Subject: Linear axis for our transfer machines

Hello,

We build transfer machines that carry fixtures from station to station. We need a horizontal rack and pinion linear module, complete with its servo motor, for 300 machines a year.

The outermost stations are 3300 mm apart. The axis carries 50 kg at 750 mm/s or more, and must be able to push with 700 N continuously when it seats a part. It should return to a station within ±0.1 mm, always approached from the same side. If the drive fails at full speed with the load on, the bed must still catch the carriage. Wearing parts may be renewed afterwards.

It lies on our machined beam, held by M8 bolts from below in two rows 140 mm apart, one pair every 400 mm. We will drill the beam for dowels to suit you. There is room for 260 mm of width, centred on the beam, 4200 mm of length and 380 mm of height. Our hoist limits the module to 120 kg.

Our load plate needs a flat face with six M8 threads, in two columns 140 mm apart along the travel and three rows spread over 175 mm across it. Two 10 mm dowels sit 175 mm apart on the middle line across the travel.

Our cabinet has a 230 V servo drive (5 A, 15 A peak) and 24 V inputs for home and both limits. The machine's fence guards the axis. It works indoors, two shifts a day. Greasing, and taking up wear in the teeth, must be possible with the load in place.

We aim to pay no more than 3,500 euros each. As a machine shop building small series, please keep special tooling to what 300 a year can repay. Two fitters with a hoist and ordinary bench tools should be able to build it.

Regards,
Purchasing, transfer machines

---

**What the axis has to withstand**

The brief asks for 50 kg. I size for 60 kg, and the carriage with its drive adds about 14 kg. Three cases govern:
- steady thrust of 700 N at the rack
- the motor's peak thrust on teeth, screws and guides
- a loaded carriage running into the end at full speed

**Numbered decisions**

1. **Put the teeth inside the bed.** A rack on the outside of a 210 mm bed would place the pinion's far edge about 182 mm from the centre line, and there is room for 130 mm. So the rack lies in a channel between two rails, with its teeth facing the middle. The side walls, 82 high, cover the guide blocks' sides but for the top 3.

2. **Stand the drive beside the load.** A motor under the load plate would have to lie down and need an angle gearbox. An upright in-line motor and gearbox reach 337 above the beam, so they fit. They lengthen the carriage to 385, which the 4200 limit allows, and leave the load's face flat and free.

3. **Choose ratio and pinion together.** The motor is a 750 W servo: 2.39 N m, 3000 rpm, 4 A. A 25-tooth pinion on a rack pitch of 6.667 travels 166.7 mm a turn.
   - With 10:1 and 90% efficiency, thrust is 2.39 × 10 × 0.9 / 0.0265 = 810 N, and speed is 5 turns/s × 166.7 = 833 mm/s.
   - A 5:1 gearbox gives only 405 N.
   - At 10:1, 20 teeth give 667 mm/s and 30 teeth give 676 N. Both fail.

   Peak thrust is 2442 N. It pushes pinion and rack apart with 2442 × 0.386 = 943 N.

4. **Use six guide blocks, not four.** Four blocks under the load would leave the pinion's axis 112.5 mm outside the nearest pair. A third pair stands beside the pinion and takes the tooth forces where they arise. The rails are size 25, 140 apart. One is located by a milled edge 2 high, and the other is aligned to it with 0.5 of play.

5. **Make the bed a hollow aluminium extrusion.** At 300 a year the die serves over 1100 m of profile, and the section brings the walls, T-slots and hollows with it. The base weighs about 46 kg (4600 mm² × 3.735 m × 2.7 g/cm³). Filling its hollows would add 24 kg and take the module past 120 kg, and the same section in steel would be heavier still. Two slots underneath, 140 apart, take the M8 bolts. Two 10 mm holes on the centre line, 88 from the ends, take the beam's dowels. Side slots hold the sensors.

6. **Lift the rack to the gearbox's shaft.** The shaft ends 48 below its flange. A rack laid straight on the base's seat, at z = 18, would mesh 35 beyond that end. A separate bar, the rack bed, raises the rack by 37, so that the middle of the mesh lies 46 below the flange. Extruding this bar as part of the base would put a solid lump into a section with many walls of only 4 to 5, which makes the metal flow unevenly through the die.

7. **Let friction hold the rack.** Each segment lies against a shoulder but has no dowels, so its joint can be set with a mating piece. The shortest has six M6 screws: 6 × 7.5 kN × 0.15 = 6.8 kN, against a peak of 2.4 kN.

8. **Make the mesh adjustable from outside.** The gearbox sits on a plate that slides across the carriage in a recess. Two M5 screws draw it towards the rack, and four M6 screws in slots lock it. The recess's walls take the thrust. Backlash is 0.08 in the pinion's teeth and can be reset with the load in place.

9. **Bring grease to the side.** Drilled galleries lead from six nipples in one side of the carriage to the blocks. A felt pinion greases the teeth. Its own nipple faces the open channel at the near end.

10. **Catch the carriage with steel plates and polyurethane.** Each limit trips 9 before the bumpers. Peak braking takes only 2442 N × 9 mm = 22 J there, and the moving mass alone holds ½ × 74 × 0.833² = 26 J, so the bumpers must do real work. Each pair gives 10 before metal meets metal. I estimate 8.7 kN and 7.1 of squeeze for a coasting carriage with 60 kg. The end plates are S355, 8 thick, because aluminium of that thickness would bend three times as far and prise at its screws.

**How the pieces are made**

- Base: extruded 6063-T6, sawn, faced underneath, then all seats and holes milled in one holding; anodised.
- Rack bed: 6063-T6 flat bar, sawn and milled; anodised.
- Carriage, adjusting plate and adjusting block: milled 6061-T6, anodised. The carriage's long galleries are gun drilled.
- End plates, axle plate and flag: laser-cut, so their outlines need no tools.
- Felt axle: turned.
- Bumpers: moulded polyurethane, 1200 a year from a simple two-part mould.
- Bought: rails, blocks, hardened and ground rack (three of 1000 and one of 700), gearbox with its pinion of nitrided 31CrMoV9 shrunk on, motor, felt pinion, fork sensors, nipples, plugs and screws.

**Order of assembly**

1. Lay the rack bed in the base. Clamp, set and screw down each rack segment.
2. Screw down the master rail, align the second to it, and cap the holes.
3. Screw the blocks loosely under the carriage, slide it onto the rails, then tighten them.
4. Fit the adjusting block. On the bench, lower the gearbox, pinion first, through the adjusting plate's bore and screw it down.
5. Lower this unit through the carriage clear of the rack, draw it into mesh, set the backlash and lock it.
6. Fit the felt pinion on its plate, then the motor.
7. Slide in the slot nuts. Fit end plates with bumpers, then sensors, flag and plugs.
8. Grease and run in.

**Check against the brief**

| Target | Verdict |
|---|---|
| 3300 between stations | Met: 3300, with 10 more at each end before the bumpers |
| 50 kg at 750 mm/s | Met by calculation: 60 kg at 833 mm/s |
| 700 N continuous | Met by calculation: 810 N |
| ±0.1 mm from one side | To be tested. Over 3300, steel grows 0.04 per °C and aluminium 0.08, so the warming allowed between settings must be worked out first |
| Catches a loaded carriage | Open: 7.1 of 10 mm by estimate when coasting; the strength of end plates and screws is to be worked out, then a crash tested |
| 260 wide, centred | Met: 118.5 to the sensors, 111 on the other side |
| 4200 long | Met: 3772 with the motor's plugs at the near end |
| 380 high | Met: 337 |
| 120 kg | Met: the pieces add up to about 107 kg |
| Beam bolts, load plate | Met: slots 140 apart; six M8 on 140 × 175, two 10 mm dowel holes 175 apart; screws in the outer four M8 threads may enter 19 at most, as blocks lie below |
| 230 V drive, 24 V inputs | Met: 4 A, 12 A peak; three 24 V forks. The power plug is rated 9 A, so its short peaks are to be tested; unless its maker allows 12 A, a larger plug is needed |
| Two shifts a day | To be tested; the life of guides, teeth and gearbox isn't calculated yet, and needs your strokes per hour |
| Grease and wear take-up with load on | Met: side nipples, draw screws; the felt is greased with the carriage away from the near end |
| 3,500 euros | Not costed; served by the extrusion, laser-cut ends, and catalogue rack and guides |
| Tooling, two fitters | Tooling not costed: one extrusion die, one bumper mould and a few drill jigs. Bench tools alone: met. Fitting the pinion here would take 250 °C, so the gearbox comes with it already shrunk on by its supplier, which adds to the price. The pinion is 2 × (26.5 + 2) = 57 across and passes through the adjusting plate's bore of 80. Assembly by two fitters to be tested |

**Weak spots**

- If the motor still pushes at its peak during a crash, I estimate 11.5 kN and 9.4 of the 10 mm. The end plate may then take a slight set. Renew bumpers and end screws, and check the plate. This stays open: before release, the plate, its screws, the walls around them and the bumpers must be calculated for this case, and the plate thickened or the bumpers lengthened if they fall short.
- The upper end screws pass through a side wall 9.5 thick, which leaves only 1.25 beside their bores.
- There is no brake, so the axis is for level use only.
- The channel is open, so the rack needs regular brushing.

design.py (build123d, millimetres) builds the pieces and their assembly, and ends with product, the parts list, where each made piece names the folder of its shop programs. Its other words: bodies: what moves as one, the first standing still; joins: how the copies of a body hold; joints: a tree, each at 0 in the pose drawn; flexible: thin and springy; stops: copies that meet at the end of a range; couples: gears, screws, belts and cables; cables: drawn only; order: each copy with the way it comes from, and how far; show: about six seconds of the product at work; stands: false if it is held, hung or bolted down; mounted: what a wall, door or bench holds; part_of: the larger machine; carries: the load of its use; yearly: how many are made in a year; spec: the ratings, loads, sizes and flows of such a product; drives: what moves each axis; tools: tool points with their payload; unit: two parts of one bought reducer or screw; harnesses: wires and cables with their ends, holds and runs, cut to length. Part 1 of 2:

FILE: design.py
import math

from build123d import *


# x runs along the base from its end at the motor; the rack lies at +y, the sensors at -y.
STROKE = 3300
OVERTRAVEL = 10  # from each end of the stroke to its bumpers
TRAVEL = STROKE + 2 * OVERTRAVEL
CORNER = 5  # chamfer on the corners of the plates
LEAD_IN = 0.5  # chamfer on shaft ends and at the mouths of fits

# ISO 4762 cap screws and their holes, by thread
PITCH = {3: 0.5, 4: 0.7, 5: 0.8, 6: 1, 8: 1.25}
HEAD_D = {3: 5.5, 4: 7, 5: 8.5, 6: 10, 8: 13}
SOCKET_AF = {3: 2.5, 4: 3, 5: 4, 6: 5, 8: 6}
CORE_D = {3: 2.5, 4: 3.3, 5: 4.2, 6: 5, 8: 6.8}
CLEAR_D = {3: 3.4, 4: 4.5, 5: 5.5, 6: 6.6, 8: 9}
SINK_D = {5: 9.5, 6: 11}
WASHER_M4, WASHER_M6 = (4.3, 9, 0.8), (6.4, 12, 1.6)  # ISO 7089: bore, outside, thickness
COUNTERSUNK_HEAD = 2.24  # ISO 10642, in thread diameters
BUTTON_D, BUTTON_H, BUTTON_RIM, BUTTON_TOP_D, BUTTON_AF = 7.6, 2.2, 0.3, 3.2, 2.5  # head of ISO 7380 M4
DRILL_POINT = 118

# Carriage; its origin lies under the middle of its end face at the motor
CARRIAGE_L, CARRIAGE_W, CARRIAGE_T = 385, 222, 20
DRIVE_X, DRIVE_Y = 80, -2.5  # axis of motor, gearbox and pinion, in the middle of the mesh setting
BLOCK_PITCH = 140
BLOCK_XS = [CARRIAGE_L / 2 + BLOCK_PITCH * k for k in (1, 0, -1)]
TABLE_X = (CARRIAGE_L + BLOCK_PITCH) / 2  # middle of the load's face
RECESS_W, RECESS_DEEP = 120, 4
OPENING_W, OPENING_L = 64, 76  # lets the pinion through
LOAD_PITCH_Y = 87.5  # six M8 on 140 x 175; blocks lie under the outer four, so the load's screws go in 19 at most
LOAD_DOWEL_D, LOAD_DOWEL_DEEP = 10, 12
BLOCK_SINK_DEEP = 7.5
DATUM_L, DATUM_W, DATUM_H = 50, 6, 3  # shoulders underneath, one for each block of the master rail
LUG_L, LUG_W, LUG_H = 9, 20, 9

# Bumpers: they give 10 before the carriage reaches their screws; the full load at full speed takes 7.1 of that coasting, and 9.4 under the peak thrust
BUMPER_SHORE_A = 95
BUMPER_D, BUMPER_TIP_D, BUMPER_L = 23, 18, 15
BUMPER_BORE, BUMPER_R = 10, 1
BUMPER_FLOOR, BUMPER_FLOOR_R = 2.4, 0.5  # the screw's washer squeezes it to the sleeve's length
SLEEVE = (4.2, 6, 2)  # takes the screw's pull: bore, outside, length
BUMPER_Y, BUMPER_Z = 60, 83

# Base extrusion; it is lifted in two straps, and bolted down by swivel-in nuts in the slots of its underside
BASE_L, BASE_W, BASE_H = TRAVEL + CARRIAGE_L + 2 * BUMPER_L, 210, 82
SIDE_Y = BASE_W / 2
FLOOR_Z = 16
FOOT_Y, FOOT_Z = 52, 30  # lowest step of each shoulder
STEP_Y, STEP_Z = 56.5, 39
SHOULDER_Z, SEAT_Z = 54, 52  # as extruded, and the milled rail seat
WALL_Y, WALL_ROOT_R = 95.5, 2
CREST_Y, CREST_W, CREST_R, CREST_START_Z, CREST_STEP_Z = 96.5, 2.5, 12, 72.5, 74.5
REBATE_W, REBATE_H = 12, 6
SIDE_GROOVES = [(33, 1), (54, 0.75)]  # height, radius
UPPER_SCREW_Y, UPPER_SCREW_Z = 99.5, 72  # tapped M5 in the solid wall
UPPER_BORE_DEEP, UPPER_THREAD_DEEP = 32, 49  # a plain bore before the thread lets the screw stretch and bend with the end plate
LOW_SCREW_Y, LOW_SCREW_Z = 97, 11  # tapped M5
END_THREAD_DEEP = 16
SIDE_SLOT_Z = 19.5
SLOT_I5 = dict(mouth=5, lip=1.8, deep=6.35, wide=11.5, floor=5)  # profile slot I5, its inside
SLOT_I8 = dict(mouth=8.2, lip=4.5, deep=12.25, wide=20, floor=10)  # profile slot I8 under each rail
CHAMBER = [(57, 17), (90, 17), (94, 21), (94, 25), (100, 31), (100, 49), (83, 49), (78, 40), (63, 40), (61, 27), (57, 25)]
CELL_Y, CELL_W, CELL_H = 20, 22, 7  # hollow in the floor
VOID_R, DIE_R = 2, 0.4  # corners of the hollows, and all others
BASE_DOWEL_D, BASE_DOWEL_END = 10, 88
LEDGE_Y, LEDGE_Z = 30, 18  # the rack bed's seat
SEAT_STOCK = 1  # milled off the underside, and off the rack bed's seat and shoulder
FOLLOWER_PLAY = 0.5  # the second rail is aligned to the first, clear of its edge

# End plates, which are the end stops
END_T, END_H = 8, 95
END_BLOW = 8700  # N on a pair of bumpers when the full load coasts in at full speed; 11500 if the motor still pushes
NOTCH_DEEP, NOTCH_CHAMFER = 7, 2
END_SINK_DEEP, UPPER_SINK_D = 5, 9
RELIEF_W, RELIEF_DEEP = 4, 0.3  # along both sides of the inner face, so that the plate cannot prise its screws over the base's edge

# Profile rail 25, low series, with square blocks on the 35 x 35 pattern
RAIL_L, RAIL_W, RAIL_H, RAIL_WAIST = 3700, 23, 18, 16.6
RAIL_Y = 70
RAIL_GROOVE_Z, RAIL_GROOVE_H, RAIL_TRACK_R = 10.5, 8, 2.5  # each flank's groove has a ball track in both corners
RAIL_CHAMFER = 0.7
RAIL_PITCH, RAIL_HOLES = 60, 62
RAIL_HOLE_D, RAIL_SINK_DEEP, RAIL_CAP_T = 7, 9, 2.5
CAP_OVER = 0.2  # plastic caps are this much larger than their holes
BLOCK_L, BLOCK_STEEL_L, BLOCK_W, BLOCK_H = 83, 59, 48, 33
BLOCK_GAP, BLOCK_PLAY, BLOCK_CAP_INSET, WIPER_T = 7, 0.04, 0.5, 2
BLOCK_HOLES, BLOCK_THREAD_DEEP = 35, 9
BLOCK_PORT_X, BLOCK_PORT_D, BLOCK_PORT_DEEP = 34.5, 2.5, 7  # grease port in the top of one end cap
SEAL_BORE, SEAL_CORD, SEAL_SEAT_DEEP = 4.5, 1.5, 1.2  # O-ring between that port and the carriage

# Helical teeth: right-handed rack, left-handed pinion
MODULE, TEETH, PRESSURE_ANGLE = 2, 25, 20
TOOTH_PITCH = 20 / 3  # along the rack
HELIX = math.degrees(math.acos(math.pi * MODULE / TOOTH_PITCH))
LEAN = math.tan(math.radians(HELIX))
FLANK = math.tan(math.radians(PRESSURE_ANGLE)) / math.cos(math.radians(HELIX))  # slope in the plane of rotation
ADDENDUM, DEDENDUM = MODULE, 1.25 * MODULE
BACKLASH = 0.08
LEAD = TEETH * TOOTH_PITCH
PITCH_R = LEAD / (2 * math.pi)

# Stock rack with hardened and ground flanks. Only a shoulder locates it, so that the play of its screw holes lets each joint be set;
# the screws of the shortest segment then hold three times the peak thrust by friction
RACK_W, RACK_H, RACK_CHAMFER, RACK_ROOT_R = 24, 24, 1, 0.5
RACK_L, RACK_COUNT, SHORT_RACK_L = 1000, 3, 700
RACK_JOINT = 0.4  # gap between the ground ends of two segments
RACK_X = (BASE_L - RACK_COUNT * RACK_L - SHORT_RACK_L) / 2
RACK_BACK_Y, RACK_Z = 45, 55
RACK_HOLE_PITCH, RACK_HOLE_BACK, RACK_HOLE_D = 125, 8, 7
RACK_SINK_DEEP, RACK_SINK_R = 7, 0.5

# Rack bed: it stands on the base's seat and lifts the rack to the gearbox's shaft; the rack's screws pass through it
BED_L, BED_SHOULDER_H = 3720, 3

# Pinion, shrunk onto the gearbox's shaft over its key by the gearbox's supplier, as that takes 250 C
PINION_FACE, PINION_HUB_D, PINION_POCKET_D = 26, 44, 30
PINION_HUB_R, PINION_POCKET_R = 1.2, 0.8
PINION_RELIEF_W, PINION_RELIEF_H = 5, 1.5  # both ends of the teeth are turned back from root to tip
PINION_DRAW = 1  # the hub's seat stands past the shaft's end
PINION_SHRINK = 0.025  # bore P6 on the j6 shaft
WASHER_D, WASHER_T = 28, 8
KEY_W, KEY_L, KEY_CHAMFER, KEY_SHAFT_DEEP, KEY_HUB_DEEP, KEY_END = 6, 28, 0.3, 3.5, 2.8, 4  # DIN 6885 A

# Felt pinion, right-handed: it runs on the pinion and wets its flanks
FELT_TEETH, FELT_FACE, FELT_BORE, FELT_BACKLASH = 18, 20, 12, 0.3
FELT_R = FELT_TEETH * TOOTH_PITCH / (2 * math.pi)

# Its axle, from hexagon bar: the felt lies on the hexagon, and a gallery leads from a nipple there up to two outlets
AXLE_AF, AXLE_CORNER_D, AXLE_HEX_L, AXLE_HEX_CHAMFER = 22, 25.5, 18, 2
AXLE_THREAD_DEEP, AXLE_GALLERY_DEEP = 8, 32
AXLE_ROOT_R, AXLE_END_PLAY, AXLE_PLAY = 0.4, 0.5, 0.1

# The axle's plate under the carriage's near end: with its two screws out, it slides into the open channel for a new felt
AXLE_PLATE_L, AXLE_PLATE_W, AXLE_PLATE_T, AXLE_PLATE_R = 54, 30, 6, 4
AXLE_PLATE_REACH, AXLE_PLATE_PITCH = 30, 13  # its screws stand on the side away from the rack
AXLE_PLATE_HOLE_D, AXLE_SINK_D = 6, 14  # the wide holes let the felt be set to the pinion

# Grease galleries in the carriage: one for each guide block, from a nipple sunk into the side at +y
GALLERY_Z, GALLERY_PAST, GALLERY_THREAD_DEEP, OUTLET_D = 8, 3, 7.5, 3
NIPPLE_SINK_D, NIPPLE_SINK_DEEP = 12, 3
NIPPLE_THREAD_L, NIPPLE_AF, NIPPLE_HEX_H, NIPPLE_BORE = 5.5, 7, 3, 2.5  # funnel nipple DIN 3405 A, M6
NIPPLE_FUNNEL_D, NIPPLE_FUNNEL_DEEP, NIPPLE_MOUTH_D, NIPPLE_BALL_D = 5, 1.5, 2, 1.8

# Adjusting plate and its block
PLATE_L, PLATE_W, PLATE_T = RECESS_W - 0.1, 180, 12
PLATE_SLOT_X, PLATE_SLOT_Y, PLATE_SLOT_TRAVEL = 94, 148, 10
PLATE_SEAT_W, PLATE_SEAT_DEEP = 12.5, 8  # sinks each screw with its washer
ADJUSTER_L, ADJUSTER_W, ADJUSTER_H, ADJUSTER_Y = 85, 12, 12, 104
ADJUSTER_SCREW_PITCH, DRAW_SCREW_PITCH, ADJUSTER_SINK_DEEP = 72, 48, 5.5
DRAW_THREAD_DEEP = 16

# Planetary gearbox: output face planetary square 90, input face servo 80
RATIO = 10  # with the full load the motor sees 5.2 kg cm2, three to six times its own rotor
EFFICIENCY = 0.9  # gearbox 0.97 and mesh 0.98; the rest covers 45 N of drag in wipers, balls and felt
GEARBOX_SQ, GEARBOX_DIAGONAL, GEARBOX_FLANGE_T = 90, 116, 10
GEARBOX_D, GEARBOX_L, GEARBOX_BOLTS = 79, 112, 100
ADAPTER_DIAGONAL, ADAPTER_T = 102, 30
ACCESS_D, ACCESS_DOWN, ACCESS_PLUG_T = 10, 17, 3  # plugged hole for the clamp screw's key
GEARBOX_SPIGOT_D, GEARBOX_SPIGOT_H, SPIGOT_PLAY = 80, 10, 0.02
OUTPUT_D, OUTPUT_L, OUTPUT_THREAD_DEEP = 22, 48, 16
JOURNAL_D, JOURNAL_OUT, JOURNAL_IN = 28, 12, 54
HUB_D, HUB_L, HUB_DOWN = 26, 48, 8
SUN_D, SUN_L = 14, 18
COLLAR_D, COLLAR_L, COLLAR_SLIT = 44, 18, 1.5
CLAMP_SCREW_OFF, CLAMP_SCREW_SEAT = 15, 6
ADAPTER_BORE, ADAPTER_RECESS, ADAPTER_THREAD_DEEP = 50, 5, 14
RUNNING_PLAY = 0.1

# Servo motor, face servo 80
MOTOR_TORQUE, MOTOR_PEAK, MOTOR_RPM, MOTOR_WATTS = 2.39, 7.2, 3000, 750
MOTOR_SQ, MOTOR_L, MOTOR_FLANGE_T, MOTOR_FLANGE_CORNER = 80, 112, 8, 3
MOTOR_BODY_D, MOTOR_BLEND_R, MOTOR_BOLTS, MOTOR_FLUTE_R = 92, 10, 90, 5.75
MOTOR_SEAMS, SEAM_W = (82, 87), 1  # stator, rear bracket, encoder cap
CAP_FLAT_D, CAP_RIM_D, CAP_STEP, CAP_CROWN = 50, 77, 0.8, 3
TIE_BOLT_AT, TIE_BOLT_D, TIE_BOLT_SUNK, TIE_POCKET_D, TIE_POCKET_H = (21, -36.5), 5.5, 1, 8, 5
ENCODER_OUTLET_W = 22
ENCODER_OUTLET = [(-20, 112), (-45, 112), (-50, 99), (-44, 88), (-20, 88)]
POWER_OUTLET_W, POWER_FOOT_W, POWER_FOOT_T = 22, 33, 6
POWER_OUTLET = [(-38, 81), (-46, 81), (-54, 75), (-54, 53), (-38, 53)]
OUTLET_SCREW_D, OUTLET_SCREW_Z, OUTLET_SCREW_H = 4.5, 65, 2.5
POWER_LEAD_Z, ENCODER_LEAD_Z = 43, 82
BOOT_R, BOOT_END = 6, -72  # each lead leaves through a moulded elbow
POWER_BOOT_D, POWER_BOOT = 8, [(-45, 54), (-45, POWER_LEAD_Z), (BOOT_END, POWER_LEAD_Z)]
ENCODER_BOOT_D, ENCODER_BOOT = 7, [(-44, 96), (-69, ENCODER_LEAD_Z), (BOOT_END, ENCODER_LEAD_Z)]
PLUG_X, PLUG_L, PLUG_NOSE_L, PLUG_PITCH, PLUG_WALL = -100, 24, 10, 4.2, 0.7
PLUG_NECK_D, PLUG_NECK_L = 8, 7  # shrunk over the end of the jacket
PLUG_LATCH = [(-3, 3), (-3, 4.5), (-12, 4), (-21, 3.5), (-22, 1), (-19, 1), (-19, 2.3), (-13, 2.5), (-13, 0), (-10, 0), (-10, 2.5)]
MOTOR_SPIGOT_D, MOTOR_SPIGOT_H = 70, 3
MOTOR_SHAFT_D, MOTOR_SHAFT_L, MOTOR_SHAFT_IN = 19, 35, 84  # plain, for the gearbox's clamp hub

# Flag and fork sensors
FLAG_T, FLAG_W, FLAG_L = 2, 20, 72
FLAG_HEAD_W, FLAG_HEAD_H, FLAG_SCREW_PITCH, FLAG_R = 30, 10, 20, 1
FLAG_THREAD_DEEP = 8
HOME_X = 315
LIMIT_SPARE = 1  # each limit is set in its slot to go dark this far outside the stroke, and stays dark until the bumpers are fully squeezed
SENSOR_T, SENSOR_W, SENSOR_UP, SENSOR_DOWN = 6.5, 13.5, 15, 6.5
FORK_GAP, FORK_DEEP = 5, 9
EAR_L, EAR_H, EAR_T, EAR_PITCH = 26, 7, 3, 19
NUT_L, NUT_W, NUT_T, NUT_BEVEL, NUT_RIB_W, NUT_RIB_H, NUT_END = 11.5, 8, 3.7, 1.3, 4.8, 0.8, 4  # slot nut I5

# Each sensor's lead ends in a moulded M8 plug, which is mated in the hand and then pushed into a clip on the same slot
LEAD_WAYS = (-1, 1, -1)  # each lead runs this way along x
SENSOR_LEAD_D, SENSOR_LEAD_L, SENSOR_LEAD_R, SENSOR_PLUG_FROM = 2.7, 62, 10, 50
SENSOR_BOOT_D, SENSOR_BOOT_L, SENSOR_PLUG_D, SENSOR_PLUG_L = 5, 5, 9, 18
M8_THREAD_D, M8_THREAD_L, M8_CUP_D, M8_CUP_DEEP, M8_PIN_D, M8_PIN_L, M8_PIN_CIRCLE = 8, 9, 5.6, 7, 1, 6, 3.4  # M8 A, three pins
CLIP_W, CLIP_WALL, CLIP_MOUTH, CLIP_GRIP, CLIP_AXIS, CLIP_SCREW_H = 10, 1.2, 7.4, 0.2, 8, 3.2

# Places in the product
CARRIAGE_X, CARRIAGE_Z = BUMPER_L, SEAT_Z + BLOCK_H
TABLE_Z = CARRIAGE_Z + CARRIAGE_T
AXIS_X, AXIS_Y = CARRIAGE_X + DRIVE_X, RACK_BACK_Y - RACK_W + ADDENDUM - PITCH_R
PLATE_Z = TABLE_Z - RECESS_DEEP
GEARBOX_Z = PLATE_Z + PLATE_T
MOTOR_Z = GEARBOX_Z + GEARBOX_L
PINION_BORE = OUTPUT_D - PINION_SHRINK
PINION_Z = RACK_Z + (RACK_H - PINION_FACE) / 2
PINION_L = GEARBOX_Z - JOURNAL_OUT - PINION_Z
PINION_POCKET_DEEP = GEARBOX_Z - OUTPUT_L - PINION_DRAW - PINION_Z
MESH_ANGLE = 90 + 360 * ((AXIS_X - RACK_X) % TOOTH_PITCH) / LEAD  # sets the tooth over the keyway into a gap of the rack
AXLE_X, AXLE_Y = round(DRIVE_X - PITCH_R - FELT_R, 1), round(AXIS_Y, 1)
AXLE_JOURNAL_L = FELT_FACE + AXLE_END_PLAY
FELT_Z = CARRIAGE_Z - AXLE_PLATE_T - AXLE_JOURNAL_L
FELT_LAG = math.degrees((FELT_Z + FELT_FACE / 2 - PINION_Z - PINION_FACE / 2) * LEAN / PITCH_R)  # the pinion's twist up to the felt's middle
FELT_ANGLE = (180 + (180 - MESH_ANGLE + FELT_LAG) * TEETH) / FELT_TEETH
NEAR_LIMIT_X = CARRIAGE_X + TABLE_X + OVERTRAVEL - FLAG_W / 2 - LIMIT_SPARE
SENSOR_XS = (NEAR_LIMIT_X, HOME_X, NEAR_LIMIT_X + FLAG_W + STROKE + 2 * LIMIT_SPARE)
BLOCKS = [(x, side) for x in BLOCK_XS for side in (1, -1)]
RACKS = [(RACK_X + k * RACK_L, RACK_L if k < RACK_COUNT else SHORT_RACK_L) for k in range(RACK_COUNT + 1)]

LOW = (Align.CENTER, Align.CENTER, Align.MIN)
HIGH = (Align.CENTER, Align.CENTER, Align.MAX)


def row(middle, pitch, count):
    return [middle + pitch * (k - (count - 1) / 2) for k in range(count)]


def grid(x, y, pitch_x, pitch_y, count_x=2, count_y=2):
    return [(u, v) for u in row(x, pitch_x, count_x) for v in row(y, pitch_y, count_y)]


def bolt_circle(d):
    return grid(0, 0, d / math.sqrt(2), d / math.sqrt(2))


def facing(at, way):
    """A place whose z axis points out of a face."""
    return Plane(origin=at, z_dir=way).location


def rim(builder, radius, z):
    """The round edges of that radius at that height."""
    return builder.edges().filter_by(GeomType.CIRCLE).filter_by(lambda edge: abs(edge.radius - radius) + abs(edge.arc_center.Z - z) < 1e-3)


def rack_screw_xs(length):
    return [RACK_HOLE_PITCH * (k + 0.5) for k in range(round(length / RACK_HOLE_PITCH))]


def block_screws(xs):
    return [at for x in xs for y in (RAIL_Y, -RAIL_Y) for at in grid(x, y, BLOCK_HOLES, BLOCK_HOLES)]


RAIL_SCREWS = [(x, y) for y in (RAIL_Y, -RAIL_Y) for x in row(BASE_L / 2, RAIL_PITCH, RAIL_HOLES)]
RACK_SCREWS = [(start + x, RACK_BACK_Y - RACK_HOLE_BACK) for start, length in RACKS for x in rack_screw_xs(length)]
BASE_DOWELS = [(BASE_DOWEL_END, 0), (BASE_L - BASE_DOWEL_END, 0)]
TABLE_SCREWS, RECESS_SCREWS = block_screws(BLOCK_XS[:2]), block_screws(BLOCK_XS[2:])
LOAD_THREADS = grid(TABLE_X, 0, BLOCK_PITCH, LOAD_PITCH_Y, 2, 3)
LOAD_DOWELS = [(TABLE_X, LOAD_PITCH_Y), (TABLE_X, -LOAD_PITCH_Y)]
PLATE_SCREWS = grid(DRIVE_X, DRIVE_Y, PLATE_SLOT_X, PLATE_SLOT_Y)
ADJUSTER_SCREWS = [(x, ADJUSTER_Y) for x in row(DRIVE_X, ADJUSTER_SCREW_PITCH, 2)]
FLAG_THREADS = [(x, -CARRIAGE_W / 2, CARRIAGE_T / 2) for x in row(TABLE_X, FLAG_SCREW_PITCH, 2)]
DRAW_THREADS = [(x, PLATE_W / 2, ADJUSTER_H / 2) for x in row(0, DRAW_SCREW_PITCH, 2)]
DATUM_Y = RAIL_Y - BLOCK_W / 2
LUGS = grid(CARRIAGE_L / 2, 0, CARRIAGE_L - LUG_L, 2 * BUMPER_Y)
GREASE_PORTS = [(x + side * BLOCK_PORT_X, side * RAIL_Y) for x, side in BLOCKS]  # the blocks of a pair face opposite ways, so that their galleries pass each other
GALLERIES = [((x, CARRIAGE_W / 2, GALLERY_Z), CARRIAGE_W / 2 - y + GALLERY_PAST) for x, y in GREASE_PORTS]  # mouth, depth
AXLE_PLATE_HOLES = [(x, -AXLE_PLATE_REACH) for x in row(0, AXLE_PLATE_PITCH, 2)]
AXLE_PLATE_SCREWS = [(AXLE_X + x, AXLE_Y + y) for x, y in AXLE_PLATE_HOLES]
AXLE_L = AXLE_JOURNAL_L + AXLE_HEX_L
AXLE_OUTLET_DOWN, AXLE_PORT_DOWN = AXLE_JOURNAL_L - FELT_FACE / 2, AXLE_JOURNAL_L + AXLE_HEX_L / 2


def blind_hole(d, deep, tapped=False):
    """The room of a drilled hole below z = 0; under a thread the core hole goes three pitches further."""
    r, end = (CORE_D[d] / 2, deep + 3 * PITCH[d]) if tapped else (d / 2, deep)
    step = [(d / 2, -deep), (r, -deep)] if tapped else []
    with BuildPart() as hole:
        with BuildSketch(Plane.XZ):
            Polygon((0, -end - r / math.tan(math.radians(DRILL_POINT / 2))), (r, -end), *step[::-1], (d / 2, 0), (0, 0), align=None)
        revolve(axis=Axis.Z)
    return hole.part


def t_slot(mouth, lip, deep, wide, floor):
    """Corners of a profile slot that goes in along +y, from a finished face at the origin."""
    half = [(mouth / 2, -SEAT_STOCK), (mouth / 2, lip), (wide / 2, lip), (wide / 2, deep - (wide - floor) / 2), (floor / 2, deep)]
    return half + [(-u, v) for u, v in reversed(half)]


def sharp_corners(sketch):
    """The vertices at which an outline turns without a radius."""
    ends = [(edge @ t, edge % t) for edge in sketch.edges() for t in (0, 1)]
    ways = {vertex: [way for at, way in ends if (at - Vector(vertex)).length < 1e-4] for vertex in sketch.vertices()}
    return [vertex for vertex, (one, other) in ways.items() if abs(one.dot(other)) < 0.9]


def base_section():
    """The section as it leaves the die, with stock on the underside and the seats."""
    inner = RAIL_Y - RAIL_W / 2
    with BuildSketch() as section:
        with BuildLine():
            Polyline((0, -SEAT_STOCK), (SIDE_Y - REBATE_W, -SEAT_STOCK), (SIDE_Y - REBATE_W, REBATE_H), (SIDE_Y, REBATE_H), (SIDE_Y, CREST_START_Z))
            RadiusArc((SIDE_Y, CREST_START_Z), (CREST_Y + CREST_W, BASE_H), -CREST_R)
            Polyline((CREST_Y + CREST_W, BASE_H), (CREST_Y, BASE_H), (CREST_Y, CREST_STEP_Z), (WALL_Y, CREST_STEP_Z), (WALL_Y, SHOULDER_Z), (inner, SHOULDER_Z),
                     (inner, STEP_Z), (STEP_Y, STEP_Z), (STEP_Y, FOOT_Z), (FOOT_Y, FOOT_Z), (FOOT_Y, FLOOR_Z), (0, FLOOR_Z), (0, -SEAT_STOCK))
        make_face()
        fillet(section.vertices().sort_by_distance((WALL_Y, SHOULDER_Z))[0], WALL_ROOT_R)
        for z, radius in SIDE_GROOVES:
            with Locations((SIDE_Y, z)):
                Circle(radius, mode=Mode.SUBTRACT)
        with Locations((SIDE_Y, SIDE_SLOT_Z)):
            Polygon(*t_slot(**SLOT_I5), align=None, rotation=90, mode=Mode.SUBTRACT)
        with Locations((RAIL_Y, 0)):
            Polygon(*t_slot(**SLOT_I8), align=None, mode=Mode.SUBTRACT)
        with BuildLine():
            FilletPolyline(*CHAMBER, radius=VOID_R, close=True)
        make_face(mode=Mode.SUBTRACT)
        with Locations((CELL_Y, FLOOR_Z / 2)):
            RectangleRounded(CELL_W, CELL_H, VOID_R, mode=Mode.SUBTRACT)
        mirror(about=Plane.YZ)
        # ledge and shoulder for the rack bed
        Polygon((LEDGE_Y, FLOOR_Z), (FOOT_Y, FLOOR_Z), (FOOT_Y, FOOT_Z), (FOOT_Y - SEAT_STOCK, FOOT_Z),
                (FOOT_Y - SEAT_STOCK, LEDGE_Z + SEAT_STOCK), (LEDGE_Y, LEDGE_Z + SEAT_STOCK), align=None)
        fillet(sharp_corners(section), DIE_R)
    return section.sketch


# The milled seats, each (y from, y to, z): master rail, second rail, rack bed
SEATS = [(STEP_Y, RAIL_Y + RAIL_W / 2, SEAT_Z), (-RAIL_Y - RAIL_W / 2 - FOLLOWER_PLAY, -STEP_Y, SEAT_Z), (LEDGE_Y - SEAT_STOCK, FOOT_Y, LEDGE_Z)]


def make_base():
    section = base_section()
    upper_thread, end_thread = blind_hole(5, UPPER_THREAD_DEEP, tapped=True), blind_hole(5, END_THREAD_DEEP, tapped=True)
    ends = [(0, (-1, 0, 0)), (BASE_L, (1, 0, 0))]
    with BuildPart() as base:
        extrude(Plane.YZ * section, amount=BASE_L, dir=(1, 0, 0))
        with BuildSketch(Plane.YZ):
            Rectangle(BASE_W, SEAT_STOCK, align=(Align.CENTER, Align.MAX))
            for y0, y1, z in SEATS:
                with Locations((y0, z)):
                    Rectangle(y1 - y0, BASE_H - z, align=Align.MIN)
        extrude(amount=BASE_L, mode=Mode.SUBTRACT)
        with Locations(*[(x, y, SEAT_Z) for x, y in RAIL_SCREWS]):  # M6, through into the chambers
            Cylinder(6 / 2, SEAT_Z - FOOT_Z, align=HIGH, mode=Mode.SUBTRACT)
        with Locations(*RACK_SCREWS):  # M6, through the floor
            Cylinder(6 / 2, LEDGE_Z, align=LOW, mode=Mode.SUBTRACT)
        with Locations(*BASE_DOWELS):  # H7, for the host's dowels
            Cylinder(BASE_DOWEL_D / 2, FLOOR_Z, align=LOW, mode=Mode.SUBTRACT)
        chamfer(rim(base, BASE_DOWEL_D / 2, 0), LEAD_IN)
        with Locations(*[facing((x, y, UPPER_SCREW_Z), way) for x, way in ends for y in (UPPER_SCREW_Y, -UPPER_SCREW_Y)]):
            add(upper_thread, mode=Mode.SUBTRACT)
            Cylinder(CLEAR_D[5] / 2, UPPER_BORE_DEEP, align=HIGH, mode=Mode.SUBTRACT)
        with Locations(*[facing((x, y, LOW_SCREW_Z), way) for x, way in ends for y in (LOW_SCREW_Y, -LOW_SCREW_Y)]):
            add(end_thread, mode=Mode.SUBTRACT)
    return base.part


def make_end_plate():
    """Lies on its inner face, with its lower edge along x."""
    mouth = SLOT_I5["mouth"]
    with BuildPart() as plate:
        with BuildSketch() as outline:
            Rectangle(BASE_W, END_H, align=(Align.CENTER, Align.MIN))
            chamfer(outline.vertices(), CORNER)
            with Locations((SIDE_Y, SIDE_SLOT_Z), (-SIDE_Y, SIDE_SLOT_Z)):  # the side slots run on through the plate
                SlotOverall(2 * NOTCH_DEEP, mouth, mode=Mode.SUBTRACT)
            chamfer([v for v in outline.vertices() if abs(v.X) > SIDE_Y - 1 and abs(v.Y - SIDE_SLOT_Z) < mouth], NOTCH_CHAMFER)
        extrude(amount=END_T)
        with Locations((SIDE_Y, END_H / 2), (-SIDE_Y, END_H / 2)):
            Box(2 * RELIEF_W, END_H, RELIEF_DEEP, align=LOW, mode=Mode.SUBTRACT)
        for sink, y, z in ((UPPER_SINK_D, UPPER_SCREW_Y, UPPER_SCREW_Z), (SINK_D[5], LOW_SCREW_Y, LOW_SCREW_Z)):
            with Locations((y, z, END_T), (-y, z, END_T)):
                CounterBoreHole(CLEAR_D[5] / 2, sink / 2, END_SINK_DEEP)
        with Locations((BUMPER_Y, BUMPER_Z, END_T), (-BUMPER_Y, BUMPER_Z, END_T)):  # M4
            Hole(4 / 2)
    return plate.part


def make_bumper():
    with BuildPart() as bumper:
        Cone(BUMPER_D / 2, BUMPER_TIP_D / 2, BUMPER_L, align=LOW)
        fillet(bumper.edges().group_by(Axis.Z)[-1], BUMPER_R)
        with Locations((0, 0, BUMPER_L)):
            CounterBoreHole(SLEEVE[1] / 2, BUMPER_BORE / 2, BUMPER_L - BUMPER_FLOOR)
        fillet(rim(bumper, BUMPER_BORE / 2, BUMPER_FLOOR), BUMPER_FLOOR_R)
    return bumper.part


def make_rack_bed():
    """Built where it lies on the base, with its back against the base's shoulder."""
    with BuildPart() as bed:
        with BuildSketch(Plane.YZ.offset(BASE_L / 2)) as section:
            with Locations((LEDGE_Y, LEDGE_Z)):
                Rectangle(FOOT_Y - LEDGE_Y, RACK_Z + BED_SHOULDER_H - LEDGE_Z, align=Align.MIN)
            with Locations((LEDGE_Y, RACK_Z)):  # seat and shoulder for the rack
                Rectangle(RACK_BACK_Y - LEDGE_Y, BED_SHOULDER_H, align=Align.MIN, mode=Mode.SUBTRACT)
            chamfer(section.vertices().sort_by_distance((FOOT_Y, LEDGE_Z))[0], LEAD_IN)
        extrude(amount=BED_L / 2, both=True)
        with Locations(*[(x, y, RACK_Z) for x, y in RACK_SCREWS]):
            Hole(RACK_HOLE_D / 2, RACK_Z - LEDGE_Z)
    return bed.part


def make_rack(length=RACK_L):
    """Its back lies on y = 0 and its teeth point to -y; at half height a gap lies on x = 0, and both ends run along a gap."""
    tip, root = TOOTH_PITCH / 4 + ADDENDUM * FLANK, TOOTH_PITCH / 4 - DEDENDUM * FLANK
    with BuildSketch() as gap:
        Polygon((-tip, 0), (tip, 0), (root, ADDENDUM + DEDENDUM), (-root, ADDENDUM + DEDENDUM), align=None)
        fillet(gap.vertices().group_by(Axis.Y)[-1], RACK_ROOT_R)
    underside = Plane(origin=(-LEAN * RACK_H / 2, -RACK_W, 0))
    slant = Vector(LEAN, 0, 1) * RACK_H
    with BuildPart() as rack:
        with BuildSketch(underside):
            with Locations((RACK_JOINT / 2, 0)):
                Rectangle(length - RACK_JOINT, RACK_W, align=Align.MIN)
        extrude(amount=slant.length, dir=slant.normalized())
        chamfer(rack.edges().filter_by(Axis.X).group_by(Axis.Y)[-1], RACK_CHAMFER)
        with Locations(*[(x, -RACK_HOLE_BACK, RACK_H) for x in rack_screw_xs(length)]):
            CounterBoreHole(RACK_HOLE_D / 2, SINK_D[6] / 2, RACK_SINK_DEEP)
        fillet(rim(rack, SINK_D[6] / 2, RACK_H - RACK_SINK_DEEP), RACK_SINK_R)
        cutter = extrude(underside * gap.sketch, amount=slant.length, dir=slant.normalized(), mode=Mode.PRIVATE)
        with GridLocations(TOOTH_PITCH, 0, round(length / TOOTH_PITCH) + 1, 1, align=Align.MIN):
            add(cutter, mode=Mode.SUBTRACT)
    return rack.part


def make_short_rack():
    return make_rack(SHORT_RACK_L)


def helical_gear(teeth, face, backlash, hand):
    """Involute teeth that stand on z = 0, at half the face width one of them on +x; hand is 1 for right and -1 for left."""
    pressure, pitch_r = math.atan(FLANK), teeth * TOOTH_PITCH / (2 * math.pi)
    base_r, root_r, tip_r = pitch_r * math.cos(pressure), pitch_r - DEDENDUM, pitch_r + ADDENDUM
    at_base = (TOOTH_PITCH / 2 - backlash) / (2 * pitch_r) + FLANK - pressure
    at_root = at_base + (base_r - root_r) / root_r  # where the root fillet ends
    rolls = [math.sqrt((tip_r / base_r) ** 2 - 1) * k / 6 for k in range(7)]
    flank = [(base_r * math.hypot(1, t), at_base - t + math.atan(t)) for t in rolls]
    step, twist = 2 * math.pi / teeth, hand * math.degrees(face * LEAN / pitch_r)

    def polar(r, angle):
        return r * math.cos(angle), r * math.sin(angle)

    with BuildSketch() as section:
        with BuildLine():
            for middle in (k * step for k in range(teeth)):
                for side in (-1, 1):
                    TangentArc(polar(base_r, middle + side * at_base), polar(root_r, middle + side * at_root), tangent=polar(-1, middle + side * at_base))
                    Spline(*[polar(r, middle + side * half) for r, half in flank])
                ThreePointArc(*[polar(tip_r, middle + side * flank[-1][1]) for side in (-1, 0, 1)])
                ThreePointArc(*[polar(root_r, middle + turn) for turn in (at_root, step / 2, step - at_root)])
        make_face()
    return Solid.extrude_linear_with_rotation(section.face().rotate(Axis.Z, -twist / 2), (0, 0, 0), (0, 0, face), twist)


def make_pinion():
    """Stands on its toothed end; its keyway, and at half the face width a tooth, lie on +x."""
    teeth = helical_gear(TEETH, PINION_FACE, BACKLASH, -1)
    bore, pocket, hub, tip = PINION_BORE / 2, PINION_POCKET_D / 2, PINION_HUB_D / 2, PITCH_R + ADDENDUM
    with BuildPart() as pinion:
        add(teeth)
        with BuildSketch(Plane.XZ):  # relief on both ends of the teeth
            with Locations((tip - PINION_RELIEF_W, 0), (tip - PINION_RELIEF_W, PINION_FACE)):
                Polygon((0, 0), (2 * PINION_RELIEF_W, -2 * PINION_RELIEF_H), (2 * PINION_RELIEF_W, 2 * PINION_RELIEF_H), align=None)
        revolve(axis=Axis.Z, mode=Mode.SUBTRACT)
        with Locations((0, 0, PINION_FACE)):
            Cylinder(hub, PINION_L - PINION_FACE, align=LOW)
        fillet(rim(pinion, hub, PINION_FACE), PINION_HUB_R)
        with Locations(facing((0, 0, 0), (0, 0, -1))):  # the bore 22 P6, and the pocket for the washer
            CounterBoreHole(bore, pocket, PINION_POCKET_DEEP)
        fillet(rim(pinion, pocket, PINION_POCKET_DEEP), PINION_POCKET_R)
        chamfer(rim(pinion, pocket, 0) + rim(pinion, bore, PINION_L) + rim(pinion, hub, PINION_L), LEAD_IN)
        Box(OUTPUT_D / 2 + KEY_HUB_DEEP, KEY_W, PINION_L, align=(Align.MIN, Align.CENTER, Align.MIN), mode=Mode.SUBTRACT)  # keyway DIN 6885
    return pinion.part


def make_pinion_washer():
    with BuildPart() as washer:
        Cylinder(WASHER_D / 2, WASHER_T, align=LOW)
        chamfer(washer.edges().filter_by(GeomType.CIRCLE), LEAD_IN)
        Hole(CLEAR_D[8] / 2)
    return washer.part


def make_felt_pinion():
    teeth = helical_gear(FELT_TEETH, FELT_FACE, FELT_BACKLASH, 1)
    with BuildPart() as felt:
        add(teeth)
        Hole(FELT_BORE / 2)
    return felt.part


def make_felt_axle():
    """The end that bears on its plate lies on z = 0, and the nipple's port faces +y."""
    journal, flat = (FELT_BORE - AXLE_PLAY) / 2, AXLE_AF / 2
    gallery = blind_hole(CORE_D[6], AXLE_GALLERY_DEEP)
    with BuildPart() as axle:
        with Locations((0, 0, -AXLE_JOURNAL_L)):
            Cylinder(AXLE_CORNER_D / 2, AXLE_HEX_L, align=HIGH)
        chamfer(axle.edges().filter_by(GeomType.CIRCLE), AXLE_HEX_CHAMFER)
        with BuildSketch():
            RegularPolygon(flat, 6, major_radius=False)
        extrude(amount=-AXLE_L, mode=Mode.INTERSECT)
        Cylinder(journal, AXLE_JOURNAL_L, align=HIGH)
        chamfer(rim(axle, journal, 0), LEAD_IN)
        fillet(rim(axle, journal, -AXLE_JOURNAL_L), AXLE_ROOT_R)
        add(gallery, mode=Mode.SUBTRACT)
        Hole(6 / 2, AXLE_THREAD_DEEP)  # M6: the axle's screw also closes the gallery
        with Locations(facing((0, flat, -AXLE_PORT_DOWN), (0, 1, 0))):  # M6, for a nipple DIN 3405
            CounterBoreHole(CORE_D[6] / 2, 6 / 2, GALLERY_THREAD_DEEP, flat)
        with Locations(facing((0, 0, -AXLE_OUTLET_DOWN), (0, 1, 0))):
            Hole(OUTLET_D / 2)
    return axle.part


def make_axle_plate():
    """Lies on the face that takes the axle, which stands on the origin."""
    with BuildPart() as plate:
        with BuildSketch():
            with Locations((0, (AXLE_PLATE_W - AXLE_PLATE_L) / 2)):
                RectangleRounded(AXLE_PLATE_W, AXLE_PLATE_L, AXLE_PLATE_R)
            with Locations(*AXLE_PLATE_HOLES):
                Circle(AXLE_PLATE_HOLE_D / 2, mode=Mode.SUBTRACT)
        extrude(amount=AXLE_PLATE_T)
        with Locations((0, 0, AXLE_PLATE_T)):  # ISO 10642 M6, its head under the face
            CounterSinkHole(CLEAR_D[6] / 2, AXLE_SINK_D / 2, counter_sink_angle=90)
    return plate.part


def make_carriage():
    dowel_hole = blind_hole(LOAD_DOWEL_D, LOAD_DOWEL_DEEP)
    flag_thread = blind_hole(3, FLAG_THREAD_DEEP, tapped=True)
    galleries = [(mouth, blind_hole(CORE_D[6], deep)) for mouth, deep in GALLERIES]
    floor = CARRIAGE_T - RECESS_DEEP
    with BuildPart() as carriage:
        Box(CARRIAGE_L, CARRIAGE_W, CARRIAGE_T, align=(Align.MIN, Align.CENTER, Align.MIN))
        chamfer(carriage.edges().filter_by(Axis.Z), CORNER)
        with Locations(*[(x, DATUM_Y - DATUM_W / 2) for x in BLOCK_XS]):  # these set the carriage square to its travel
            Box(DATUM_L, DATUM_W, DATUM_H, align=HIGH)
        with Locations(*LUGS):
            Box(LUG_L, LUG_W, LUG_H, align=HIGH)
        with Locations((DRIVE_X, 0, floor)):  # guides the adjusting plate
            Box(RECESS_W, CARRIAGE_W, RECESS_DEEP, align=LOW, mode=Mode.SUBTRACT)
        with BuildSketch():
            with Locations((DRIVE_X, DRIVE_Y)):
                SlotOverall(OPENING_L, OPENING_W, rotation=90)
        extrude(amount=floor, mode=Mode.SUBTRACT)
        with Locations(*[(x, y, CARRIAGE_T) for x, y in TABLE_SCREWS]):  # square block 25 table
            CounterBoreHole(CLEAR_D[6] / 2, SINK_D[6] / 2, BLOCK_SINK_DEEP)
        with Locations(*[(x, y, floor) for x, y in RECESS_SCREWS]):
            CounterBoreHole(CLEAR_D[6] / 2, SINK_D[6] / 2, BLOCK_SINK_DEEP)
        for mouth, gallery in galleries:  # tapped M6, for nipples DIN 3405
            with Locations(facing(mouth, (0, 1, 0))):
                add(gallery, mode=Mode.SUBTRACT)
                CounterBoreHole(6 / 2, NIPPLE_SINK_D / 2, NIPPLE_SINK_DEEP, NIPPLE_SINK_DEEP + GALLERY_THREAD_DEEP)
        with Locations(*GREASE_PORTS):
            Cylinder(OUTLET_D / 2, GALLERY_Z, align=LOW, mode=Mode.SUBTRACT)
        for d, places in ((8, LOAD_THREADS), (6, PLATE_SCREWS), (5, ADJUSTER_SCREWS + AXLE_PLATE_SCREWS)):  # tapped through
            with Locations(*places):
                Hole(d / 2)
        with Locations(*[(x, y, CARRIAGE_T) for x, y in LOAD_DOWELS]):
            add(dowel_hole, mode=Mode.SUBTRACT)
        chamfer(rim(carriage, LOAD_DOWEL_D / 2, CARRIAGE_T), LEAD_IN)
        with Locations(*[facing(at, (0, -1, 0)) for at in FLAG_THREADS]):
            add(flag_thread, mode=Mode.SUBTRACT)
    return carriage.part


def make_adjusting_plate():
    draw_thread = blind_hole(5, DRAW_THREAD_DEEP, tapped=True)
    with BuildPart() as plate:
        Box(PLATE_L, PLATE_W, PLATE_T, align=LOW)
        chamfer(plate.edges().filter_by(Axis.Z), CORNER)
        Hole(GEARBOX_SPIGOT_D / 2)  # planetary square 90 mount: 80 H7, four M6 on 100
        chamfer(rim(plate, GEARBOX_SPIGOT_D / 2, PLATE_T), LEAD_IN)
        with Locations(*bolt_circle(GEARBOX_BOLTS)):
            Hole(6 / 2)
        for width, deep in ((CLEAR_D[6], PLATE_T), (PLATE_SEAT_W, PLATE_SEAT_DEEP)):
            with BuildSketch(Plane.XY.offset(PLATE_T)):
                with GridLocations(PLATE_SLOT_X, PLATE_SLOT_Y, 2, 2):
                    SlotCenterToCenter(PLATE_SLOT_TRAVEL, width, rotation=90)
            extrude(amount=-deep, mode=Mode.SUBTRACT)
        with Locations(*[facing(at, (0, 1, 0)) for at in DRAW_THREADS]):
            add(draw_thread, mode=Mode.SUBTRACT)
    return plate.part


def make_adjusting_block():
    with BuildPart() as block:
        Box(ADJUSTER_L, ADJUSTER_W, ADJUSTER_H, align=LOW)
        with Locations(*[(x, 0, ADJUSTER_H) for x in row(0, ADJUSTER_SCREW_PITCH, 2)]):
            CounterBoreHole(CLEAR_D[5] / 2, SINK_D[5] / 2, ADJUSTER_SINK_DEEP)
        with Locations(*[facing((x, ADJUSTER_W / 2, ADJUSTER_H / 2), (0, 1, 0)) for x in row(0, DRAW_SCREW_PITCH, 2)]):
            CounterBoreHole(CLEAR_D[5] / 2, SINK_D[5] / 2, ADJUSTER_SINK_DEEP)
    return block.part


def make_flag():
    """Lies flat, with its screw holes on the x axis and its blade toward -y."""
    with BuildPart() as flag:
        with BuildSketch() as outline:
            Rectangle(FLAG_HEAD_W, FLAG_HEAD_H)
            with Locations((0, FLAG_HEAD_H / 2)):
                Rectangle(FLAG_W, FLAG_L, align=(Align.CENTER, Align.MAX))
            fillet(outline.vertices(), FLAG_R)
            with GridLocations(FLAG_SCREW_PITCH, 0, 2, 1):
                Circle(CLEAR_D[3] / 2, mode=Mode.SUBTRACT)
        extrude(amount=FLAG_T)
    return flag.part


def rail_section(play=0):
    """The rail's section, grown by the play."""
    with BuildSketch(Plane.YZ) as section:
        Rectangle(RAIL_W + 2 * play, RAIL_H + play, align=(Align.CENTER, Align.MIN))
        chamfer(section.vertices(), RAIL_CHAMFER)
        with Locations((RAIL_W / 2, RAIL_GROOVE_Z), (-RAIL_W / 2, RAIL_GROOVE_Z)):
            RectangleRounded(RAIL_W - RAIL_WAIST - 2 * play, RAIL_GROOVE_H - 2 * play, RAIL_TRACK_R - play, mode=Mode.SUBTRACT)
    return section.sketch


def make_rail():
    section = rail_section()
    with BuildPart() as rail:
        extrude(section, amount=RAIL_L / 2, both=True)
        with Locations(*[(x, 0, RAIL_H) for x in row(0, RAIL_PITCH, RAIL_HOLES)]):
            CounterBoreHole(RAIL_HOLE_D / 2, SINK_D[6] / 2, RAIL_SINK_DEEP, RAIL_H)
    return rail.part


def make_disc(d, thickness):
    """A plastic cap that is pressed flush into a hole of diameter d."""
    with BuildPart() as disc:
        Cylinder((d + CAP_OVER) / 2, thickness, align=HIGH)
    return disc.part

def make_block():
    """Steel body, two end caps that turn the balls, and two wipers; the rail's foot is z = 0."""
    channel = rail_section(BLOCK_PLAY)
    with BuildPart() as block:
        for k, length in enumerate((BLOCK_STEEL_L, BLOCK_L - 2 * WIPER_T, BLOCK_L)):
            with Locations((0, 0, BLOCK_GAP)):
                Box(length, BLOCK_W - 2 * k * BLOCK_CAP_INSET, BLOCK_H - BLOCK_GAP - k * BLOCK_CAP_INSET, align=LOW)
        extrude(channel, amount=BLOCK_L / 2, both=True, mode=Mode.SUBTRACT)
        with Locations(*[(x, y, BLOCK_H) for x, y in grid(0, 0, BLOCK_HOLES, BLOCK_HOLES)]):
            Hole(6 / 2, BLOCK_THREAD_DEEP)
        with Locations((BLOCK_PORT_X, 0, BLOCK_H)):
            CounterBoreHole(BLOCK_PORT_D / 2, SEAL_BORE / 2 + SEAL_CORD, SEAL_SEAT_DEEP, BLOCK_PORT_DEEP)
    return block.part


def make_port_seal():
    with BuildPart() as seal:
        Torus((SEAL_BORE + SEAL_CORD) / 2, SEAL_CORD / 2)
    return seal.part


def make_nipple():
    """Its hexagon seats on z = 0."""
    with BuildPart() as nipple:
        Cylinder(6 / 2, NIPPLE_THREAD_L, align=HIGH)
        chamfer(nipple.edges().group_by(Axis.Z)[0], 6 / 10)
        Hole(NIPPLE_BORE / 2)
        with BuildSketch():
            RegularPolygon(NIPPLE_AF / 2, 6, major_radius=False)
        extrude(amount=NIPPLE_HEX_H)
        with Locations((0, 0, NIPPLE_HEX_H - NIPPLE_FUNNEL_DEEP)):  # the funnel, and the check ball that closes it
            Cone(NIPPLE_MOUTH_D / 2, NIPPLE_FUNNEL_D / 2, NIPPLE_FUNNEL_DEEP, align=LOW, mode=Mode.SUBTRACT)
            Sphere(NIPPLE_BALL_D / 2)
    return nipple.part


def make_gearbox():
    """Its output flange stands on z = 0."""
    with BuildPart() as case:
        Cylinder(GEARBOX_D / 2, GEARBOX_L - ADAPTER_T, align=LOW)
        for z, square, diagonal, height in ((0, GEARBOX_SQ, GEARBOX_DIAGONAL, GEARBOX_FLANGE_T), (GEARBOX_L - ADAPTER_T, MOTOR_SQ, ADAPTER_DIAGONAL, ADAPTER_T)):
            with BuildSketch(Plane.XY.offset(z)):
                Rectangle(square, square)
                Circle(diagonal / 2, mode=Mode.INTERSECT)
            extrude(amount=height)
        Cylinder((GEARBOX_SPIGOT_D - SPIGOT_PLAY) / 2, GEARBOX_SPIGOT_H, align=HIGH)
        with Locations(*bolt_circle(GEARBOX_BOLTS)):
            Hole(CLEAR_D[6] / 2, GEARBOX_FLANGE_T)
        Hole((JOURNAL_D + RUNNING_PLAY) / 2, JOURNAL_IN + RUNNING_PLAY)
        with Locations((0, 0, GEARBOX_L)):
            Hole(MOTOR_SPIGOT_D / 2, ADAPTER_RECESS)
            Hole(ADAPTER_BORE / 2, HUB_DOWN + COLLAR_L + 1)
            Hole((HUB_D + RUNNING_PLAY) / 2, GEARBOX_L - JOURNAL_IN)
            with Locations(*bolt_circle(MOTOR_BOLTS)):
                Hole(6 / 2, ADAPTER_THREAD_DEEP)
        with Locations(facing((0, CLAMP_SCREW_OFF, GEARBOX_L - ACCESS_DOWN), (1, 0, 0))):
            Cylinder(ACCESS_D / 2, MOTOR_SQ, align=LOW, mode=Mode.SUBTRACT)
    return case.part


def make_gearbox_shaft():
    with BuildPart() as shaft:
        Cylinder(OUTPUT_D / 2, OUTPUT_L, align=HIGH)
        chamfer(shaft.edges().group_by(Axis.Z)[0], LEAD_IN)
        with Locations((0, 0, -JOURNAL_OUT)):
            Cylinder(JOURNAL_D / 2, JOURNAL_OUT + JOURNAL_IN, align=LOW)
        with BuildSketch(Plane.YZ.offset(OUTPUT_D / 2 - KEY_SHAFT_DEEP)):
            with Locations((0, KEY_END + KEY_L / 2 - OUTPUT_L)):
                SlotOverall(KEY_L, KEY_W, rotation=90)
        extrude(amount=KEY_W, mode=Mode.SUBTRACT)
        with Locations((0, 0, JOURNAL_IN)):
            Hole((SUN_D + RUNNING_PLAY) / 2, SUN_L)
        with Locations((0, 0, -OUTPUT_L)):  # centre thread M8
            Hole(8 / 2, OUTPUT_THREAD_DEEP)
    return shaft.part


def make_gearbox_hub():
    """The input shaft with its slit collar, which clamps the motor's shaft; its mouth is z = 0."""
    with BuildPart() as hub:
        Cylinder(HUB_D / 2, HUB_L, align=HIGH)
        Cylinder(COLLAR_D / 2, COLLAR_L, align=HIGH)
        Cylinder(SUN_D / 2, HUB_L + SUN_L, align=HIGH)  # the sun reaches into the planet carrier
        Hole(MOTOR_SHAFT_D / 2, MOTOR_SHAFT_L)
        Box(COLLAR_SLIT, COLLAR_D / 2, COLLAR_L, align=(Align.CENTER, Align.MIN, Align.MAX), mode=Mode.SUBTRACT)
        with Locations(facing((CLAMP_SCREW_SEAT, CLAMP_SCREW_OFF, HUB_DOWN - ACCESS_DOWN), (1, 0, 0))):
            Cylinder(SINK_D[5] / 2, COLLAR_D, align=LOW, mode=Mode.SUBTRACT)
            Cylinder(CLEAR_D[5] / 2, CLAMP_SCREW_SEAT, align=HIGH, mode=Mode.SUBTRACT)
            Hole(5 / 2)
    return hub.part


def make_key():
    with BuildPart() as key:
        with BuildSketch():
            SlotOverall(KEY_L, KEY_W)
        extrude(amount=KEY_W)
        chamfer(key.faces().sort_by(Axis.Z)[0].edges() + key.faces().sort_by(Axis.Z)[-1].edges(), KEY_CHAMFER)
    return key.part


def motor_section(inset=0):
    with BuildSketch() as section:
        Rectangle(MOTOR_SQ - 2 * inset, MOTOR_SQ - 2 * inset)
        Circle(MOTOR_BODY_D / 2 - inset, mode=Mode.INTERSECT)
        fillet(section.vertices(), MOTOR_BLEND_R - inset)
        with Locations(*bolt_circle(MOTOR_BOLTS)):  # flutes for the flange screws
            Circle(MOTOR_FLUTE_R + inset, mode=Mode.SUBTRACT)
    return section.sketch


def make_motor():
    """Its flange stands on z = 0 and its leads leave toward -x."""
    body, seam = motor_section(), motor_section(-SEAM_W) - motor_section(SEAM_W)
    outlet_bottom, outlet_top = POWER_OUTLET[-1][1], POWER_OUTLET[0][1]
    with BuildPart() as motor:
        extrude(body, amount=MOTOR_L)
        with BuildSketch(Plane.XZ):  # crown of the encoder cap
            with Locations((0, MOTOR_L)):
                Polygon((CAP_FLAT_D / 2, 0), (CAP_FLAT_D / 2, -CAP_STEP), (CAP_RIM_D / 2, CAP_STEP - CAP_CROWN), (CAP_RIM_D / 2, -CAP_CROWN),
                        (MOTOR_SQ, -CAP_CROWN), (MOTOR_SQ, 0), align=None)
        revolve(axis=Axis.Z, mode=Mode.SUBTRACT)
        for z in (MOTOR_FLANGE_T + SEAM_W, *MOTOR_SEAMS):
            extrude(Plane.XY.offset(z) * seam, amount=-SEAM_W, mode=Mode.SUBTRACT)
        with BuildSketch() as flange:
            Rectangle(MOTOR_SQ, MOTOR_SQ)
            chamfer(flange.vertices(), MOTOR_FLANGE_CORNER)
            with Locations(*bolt_circle(MOTOR_BOLTS)):
                Circle(CLEAR_D[6] / 2, mode=Mode.SUBTRACT)
        extrude(amount=MOTOR_FLANGE_T)
        Cylinder((MOTOR_SPIGOT_D - SPIGOT_PLAY) / 2, MOTOR_SPIGOT_H, align=HIGH)
        with Locations(*[Rot(0, 0, turn) * Pos(*TIE_BOLT_AT) for turn in range(0, 360, 90)]):  # tie bolts, sunk at both ends
            with Locations((0, 0, 0), (0, 0, MOTOR_SEAMS[1])):
                Cylinder(TIE_POCKET_D / 2, TIE_POCKET_H, align=LOW, mode=Mode.SUBTRACT)
            with Locations((0, 0, MOTOR_SEAMS[1])):  # the cap's pockets run out through its corners
                Box(MOTOR_SQ / 2, TIE_POCKET_D, TIE_POCKET_H, align=(Align.MIN, Align.CENTER, Align.MIN), mode=Mode.SUBTRACT)
            with Locations((0, 0, TIE_BOLT_SUNK)):
                Cylinder(TIE_BOLT_D / 2, MOTOR_SEAMS[1] + TIE_POCKET_H - 2 * TIE_BOLT_SUNK, align=LOW)
        for outline, width in ((ENCODER_OUTLET, ENCODER_OUTLET_W), (POWER_OUTLET, POWER_OUTLET_W)):
            with BuildSketch(Plane.XZ):
                Polygon(*outline, align=None)
            extrude(amount=width / 2, both=True)
        with BuildSketch(Plane.YZ.offset(-MOTOR_SQ / 2)):
            with Locations((0, (outlet_bottom + outlet_top) / 2)):
                RectangleRounded(POWER_FOOT_W, outlet_top - outlet_bottom, CORNER)
        extrude(amount=-POWER_FOOT_T)
        with BuildSketch(Plane.YZ.offset(-MOTOR_SQ / 2 - POWER_FOOT_T)):
            with Locations(*[(y, OUTLET_SCREW_Z) for y in row(0, (POWER_FOOT_W + POWER_OUTLET_W) / 2, 2)]):
                Circle(OUTLET_SCREW_D / 2)
        extrude(amount=-OUTLET_SCREW_H)
        for d, way in ((POWER_BOOT_D, POWER_BOOT), (ENCODER_BOOT_D, ENCODER_BOOT)):
            with BuildLine(Plane.XZ) as elbow:
                FilletPolyline(*reversed(way), radius=BOOT_R)
            with BuildSketch(Plane(origin=elbow.wire() @ 0, z_dir=elbow.wire() % 0)):
                Circle(d / 2)
            sweep(path=elbow.wire())
        Hole((MOTOR_SHAFT_D + RUNNING_PLAY) / 2, MOTOR_SHAFT_IN + RUNNING_PLAY)
    return motor.part


def make_motor_shaft():
    with BuildPart() as shaft:
        with Locations((0, 0, -MOTOR_SHAFT_L)):
            Cylinder(MOTOR_SHAFT_D / 2, MOTOR_SHAFT_L + MOTOR_SHAFT_IN, align=LOW)
        chamfer(shaft.edges().group_by(Axis.Z)[0], LEAD_IN)
    return shaft.part
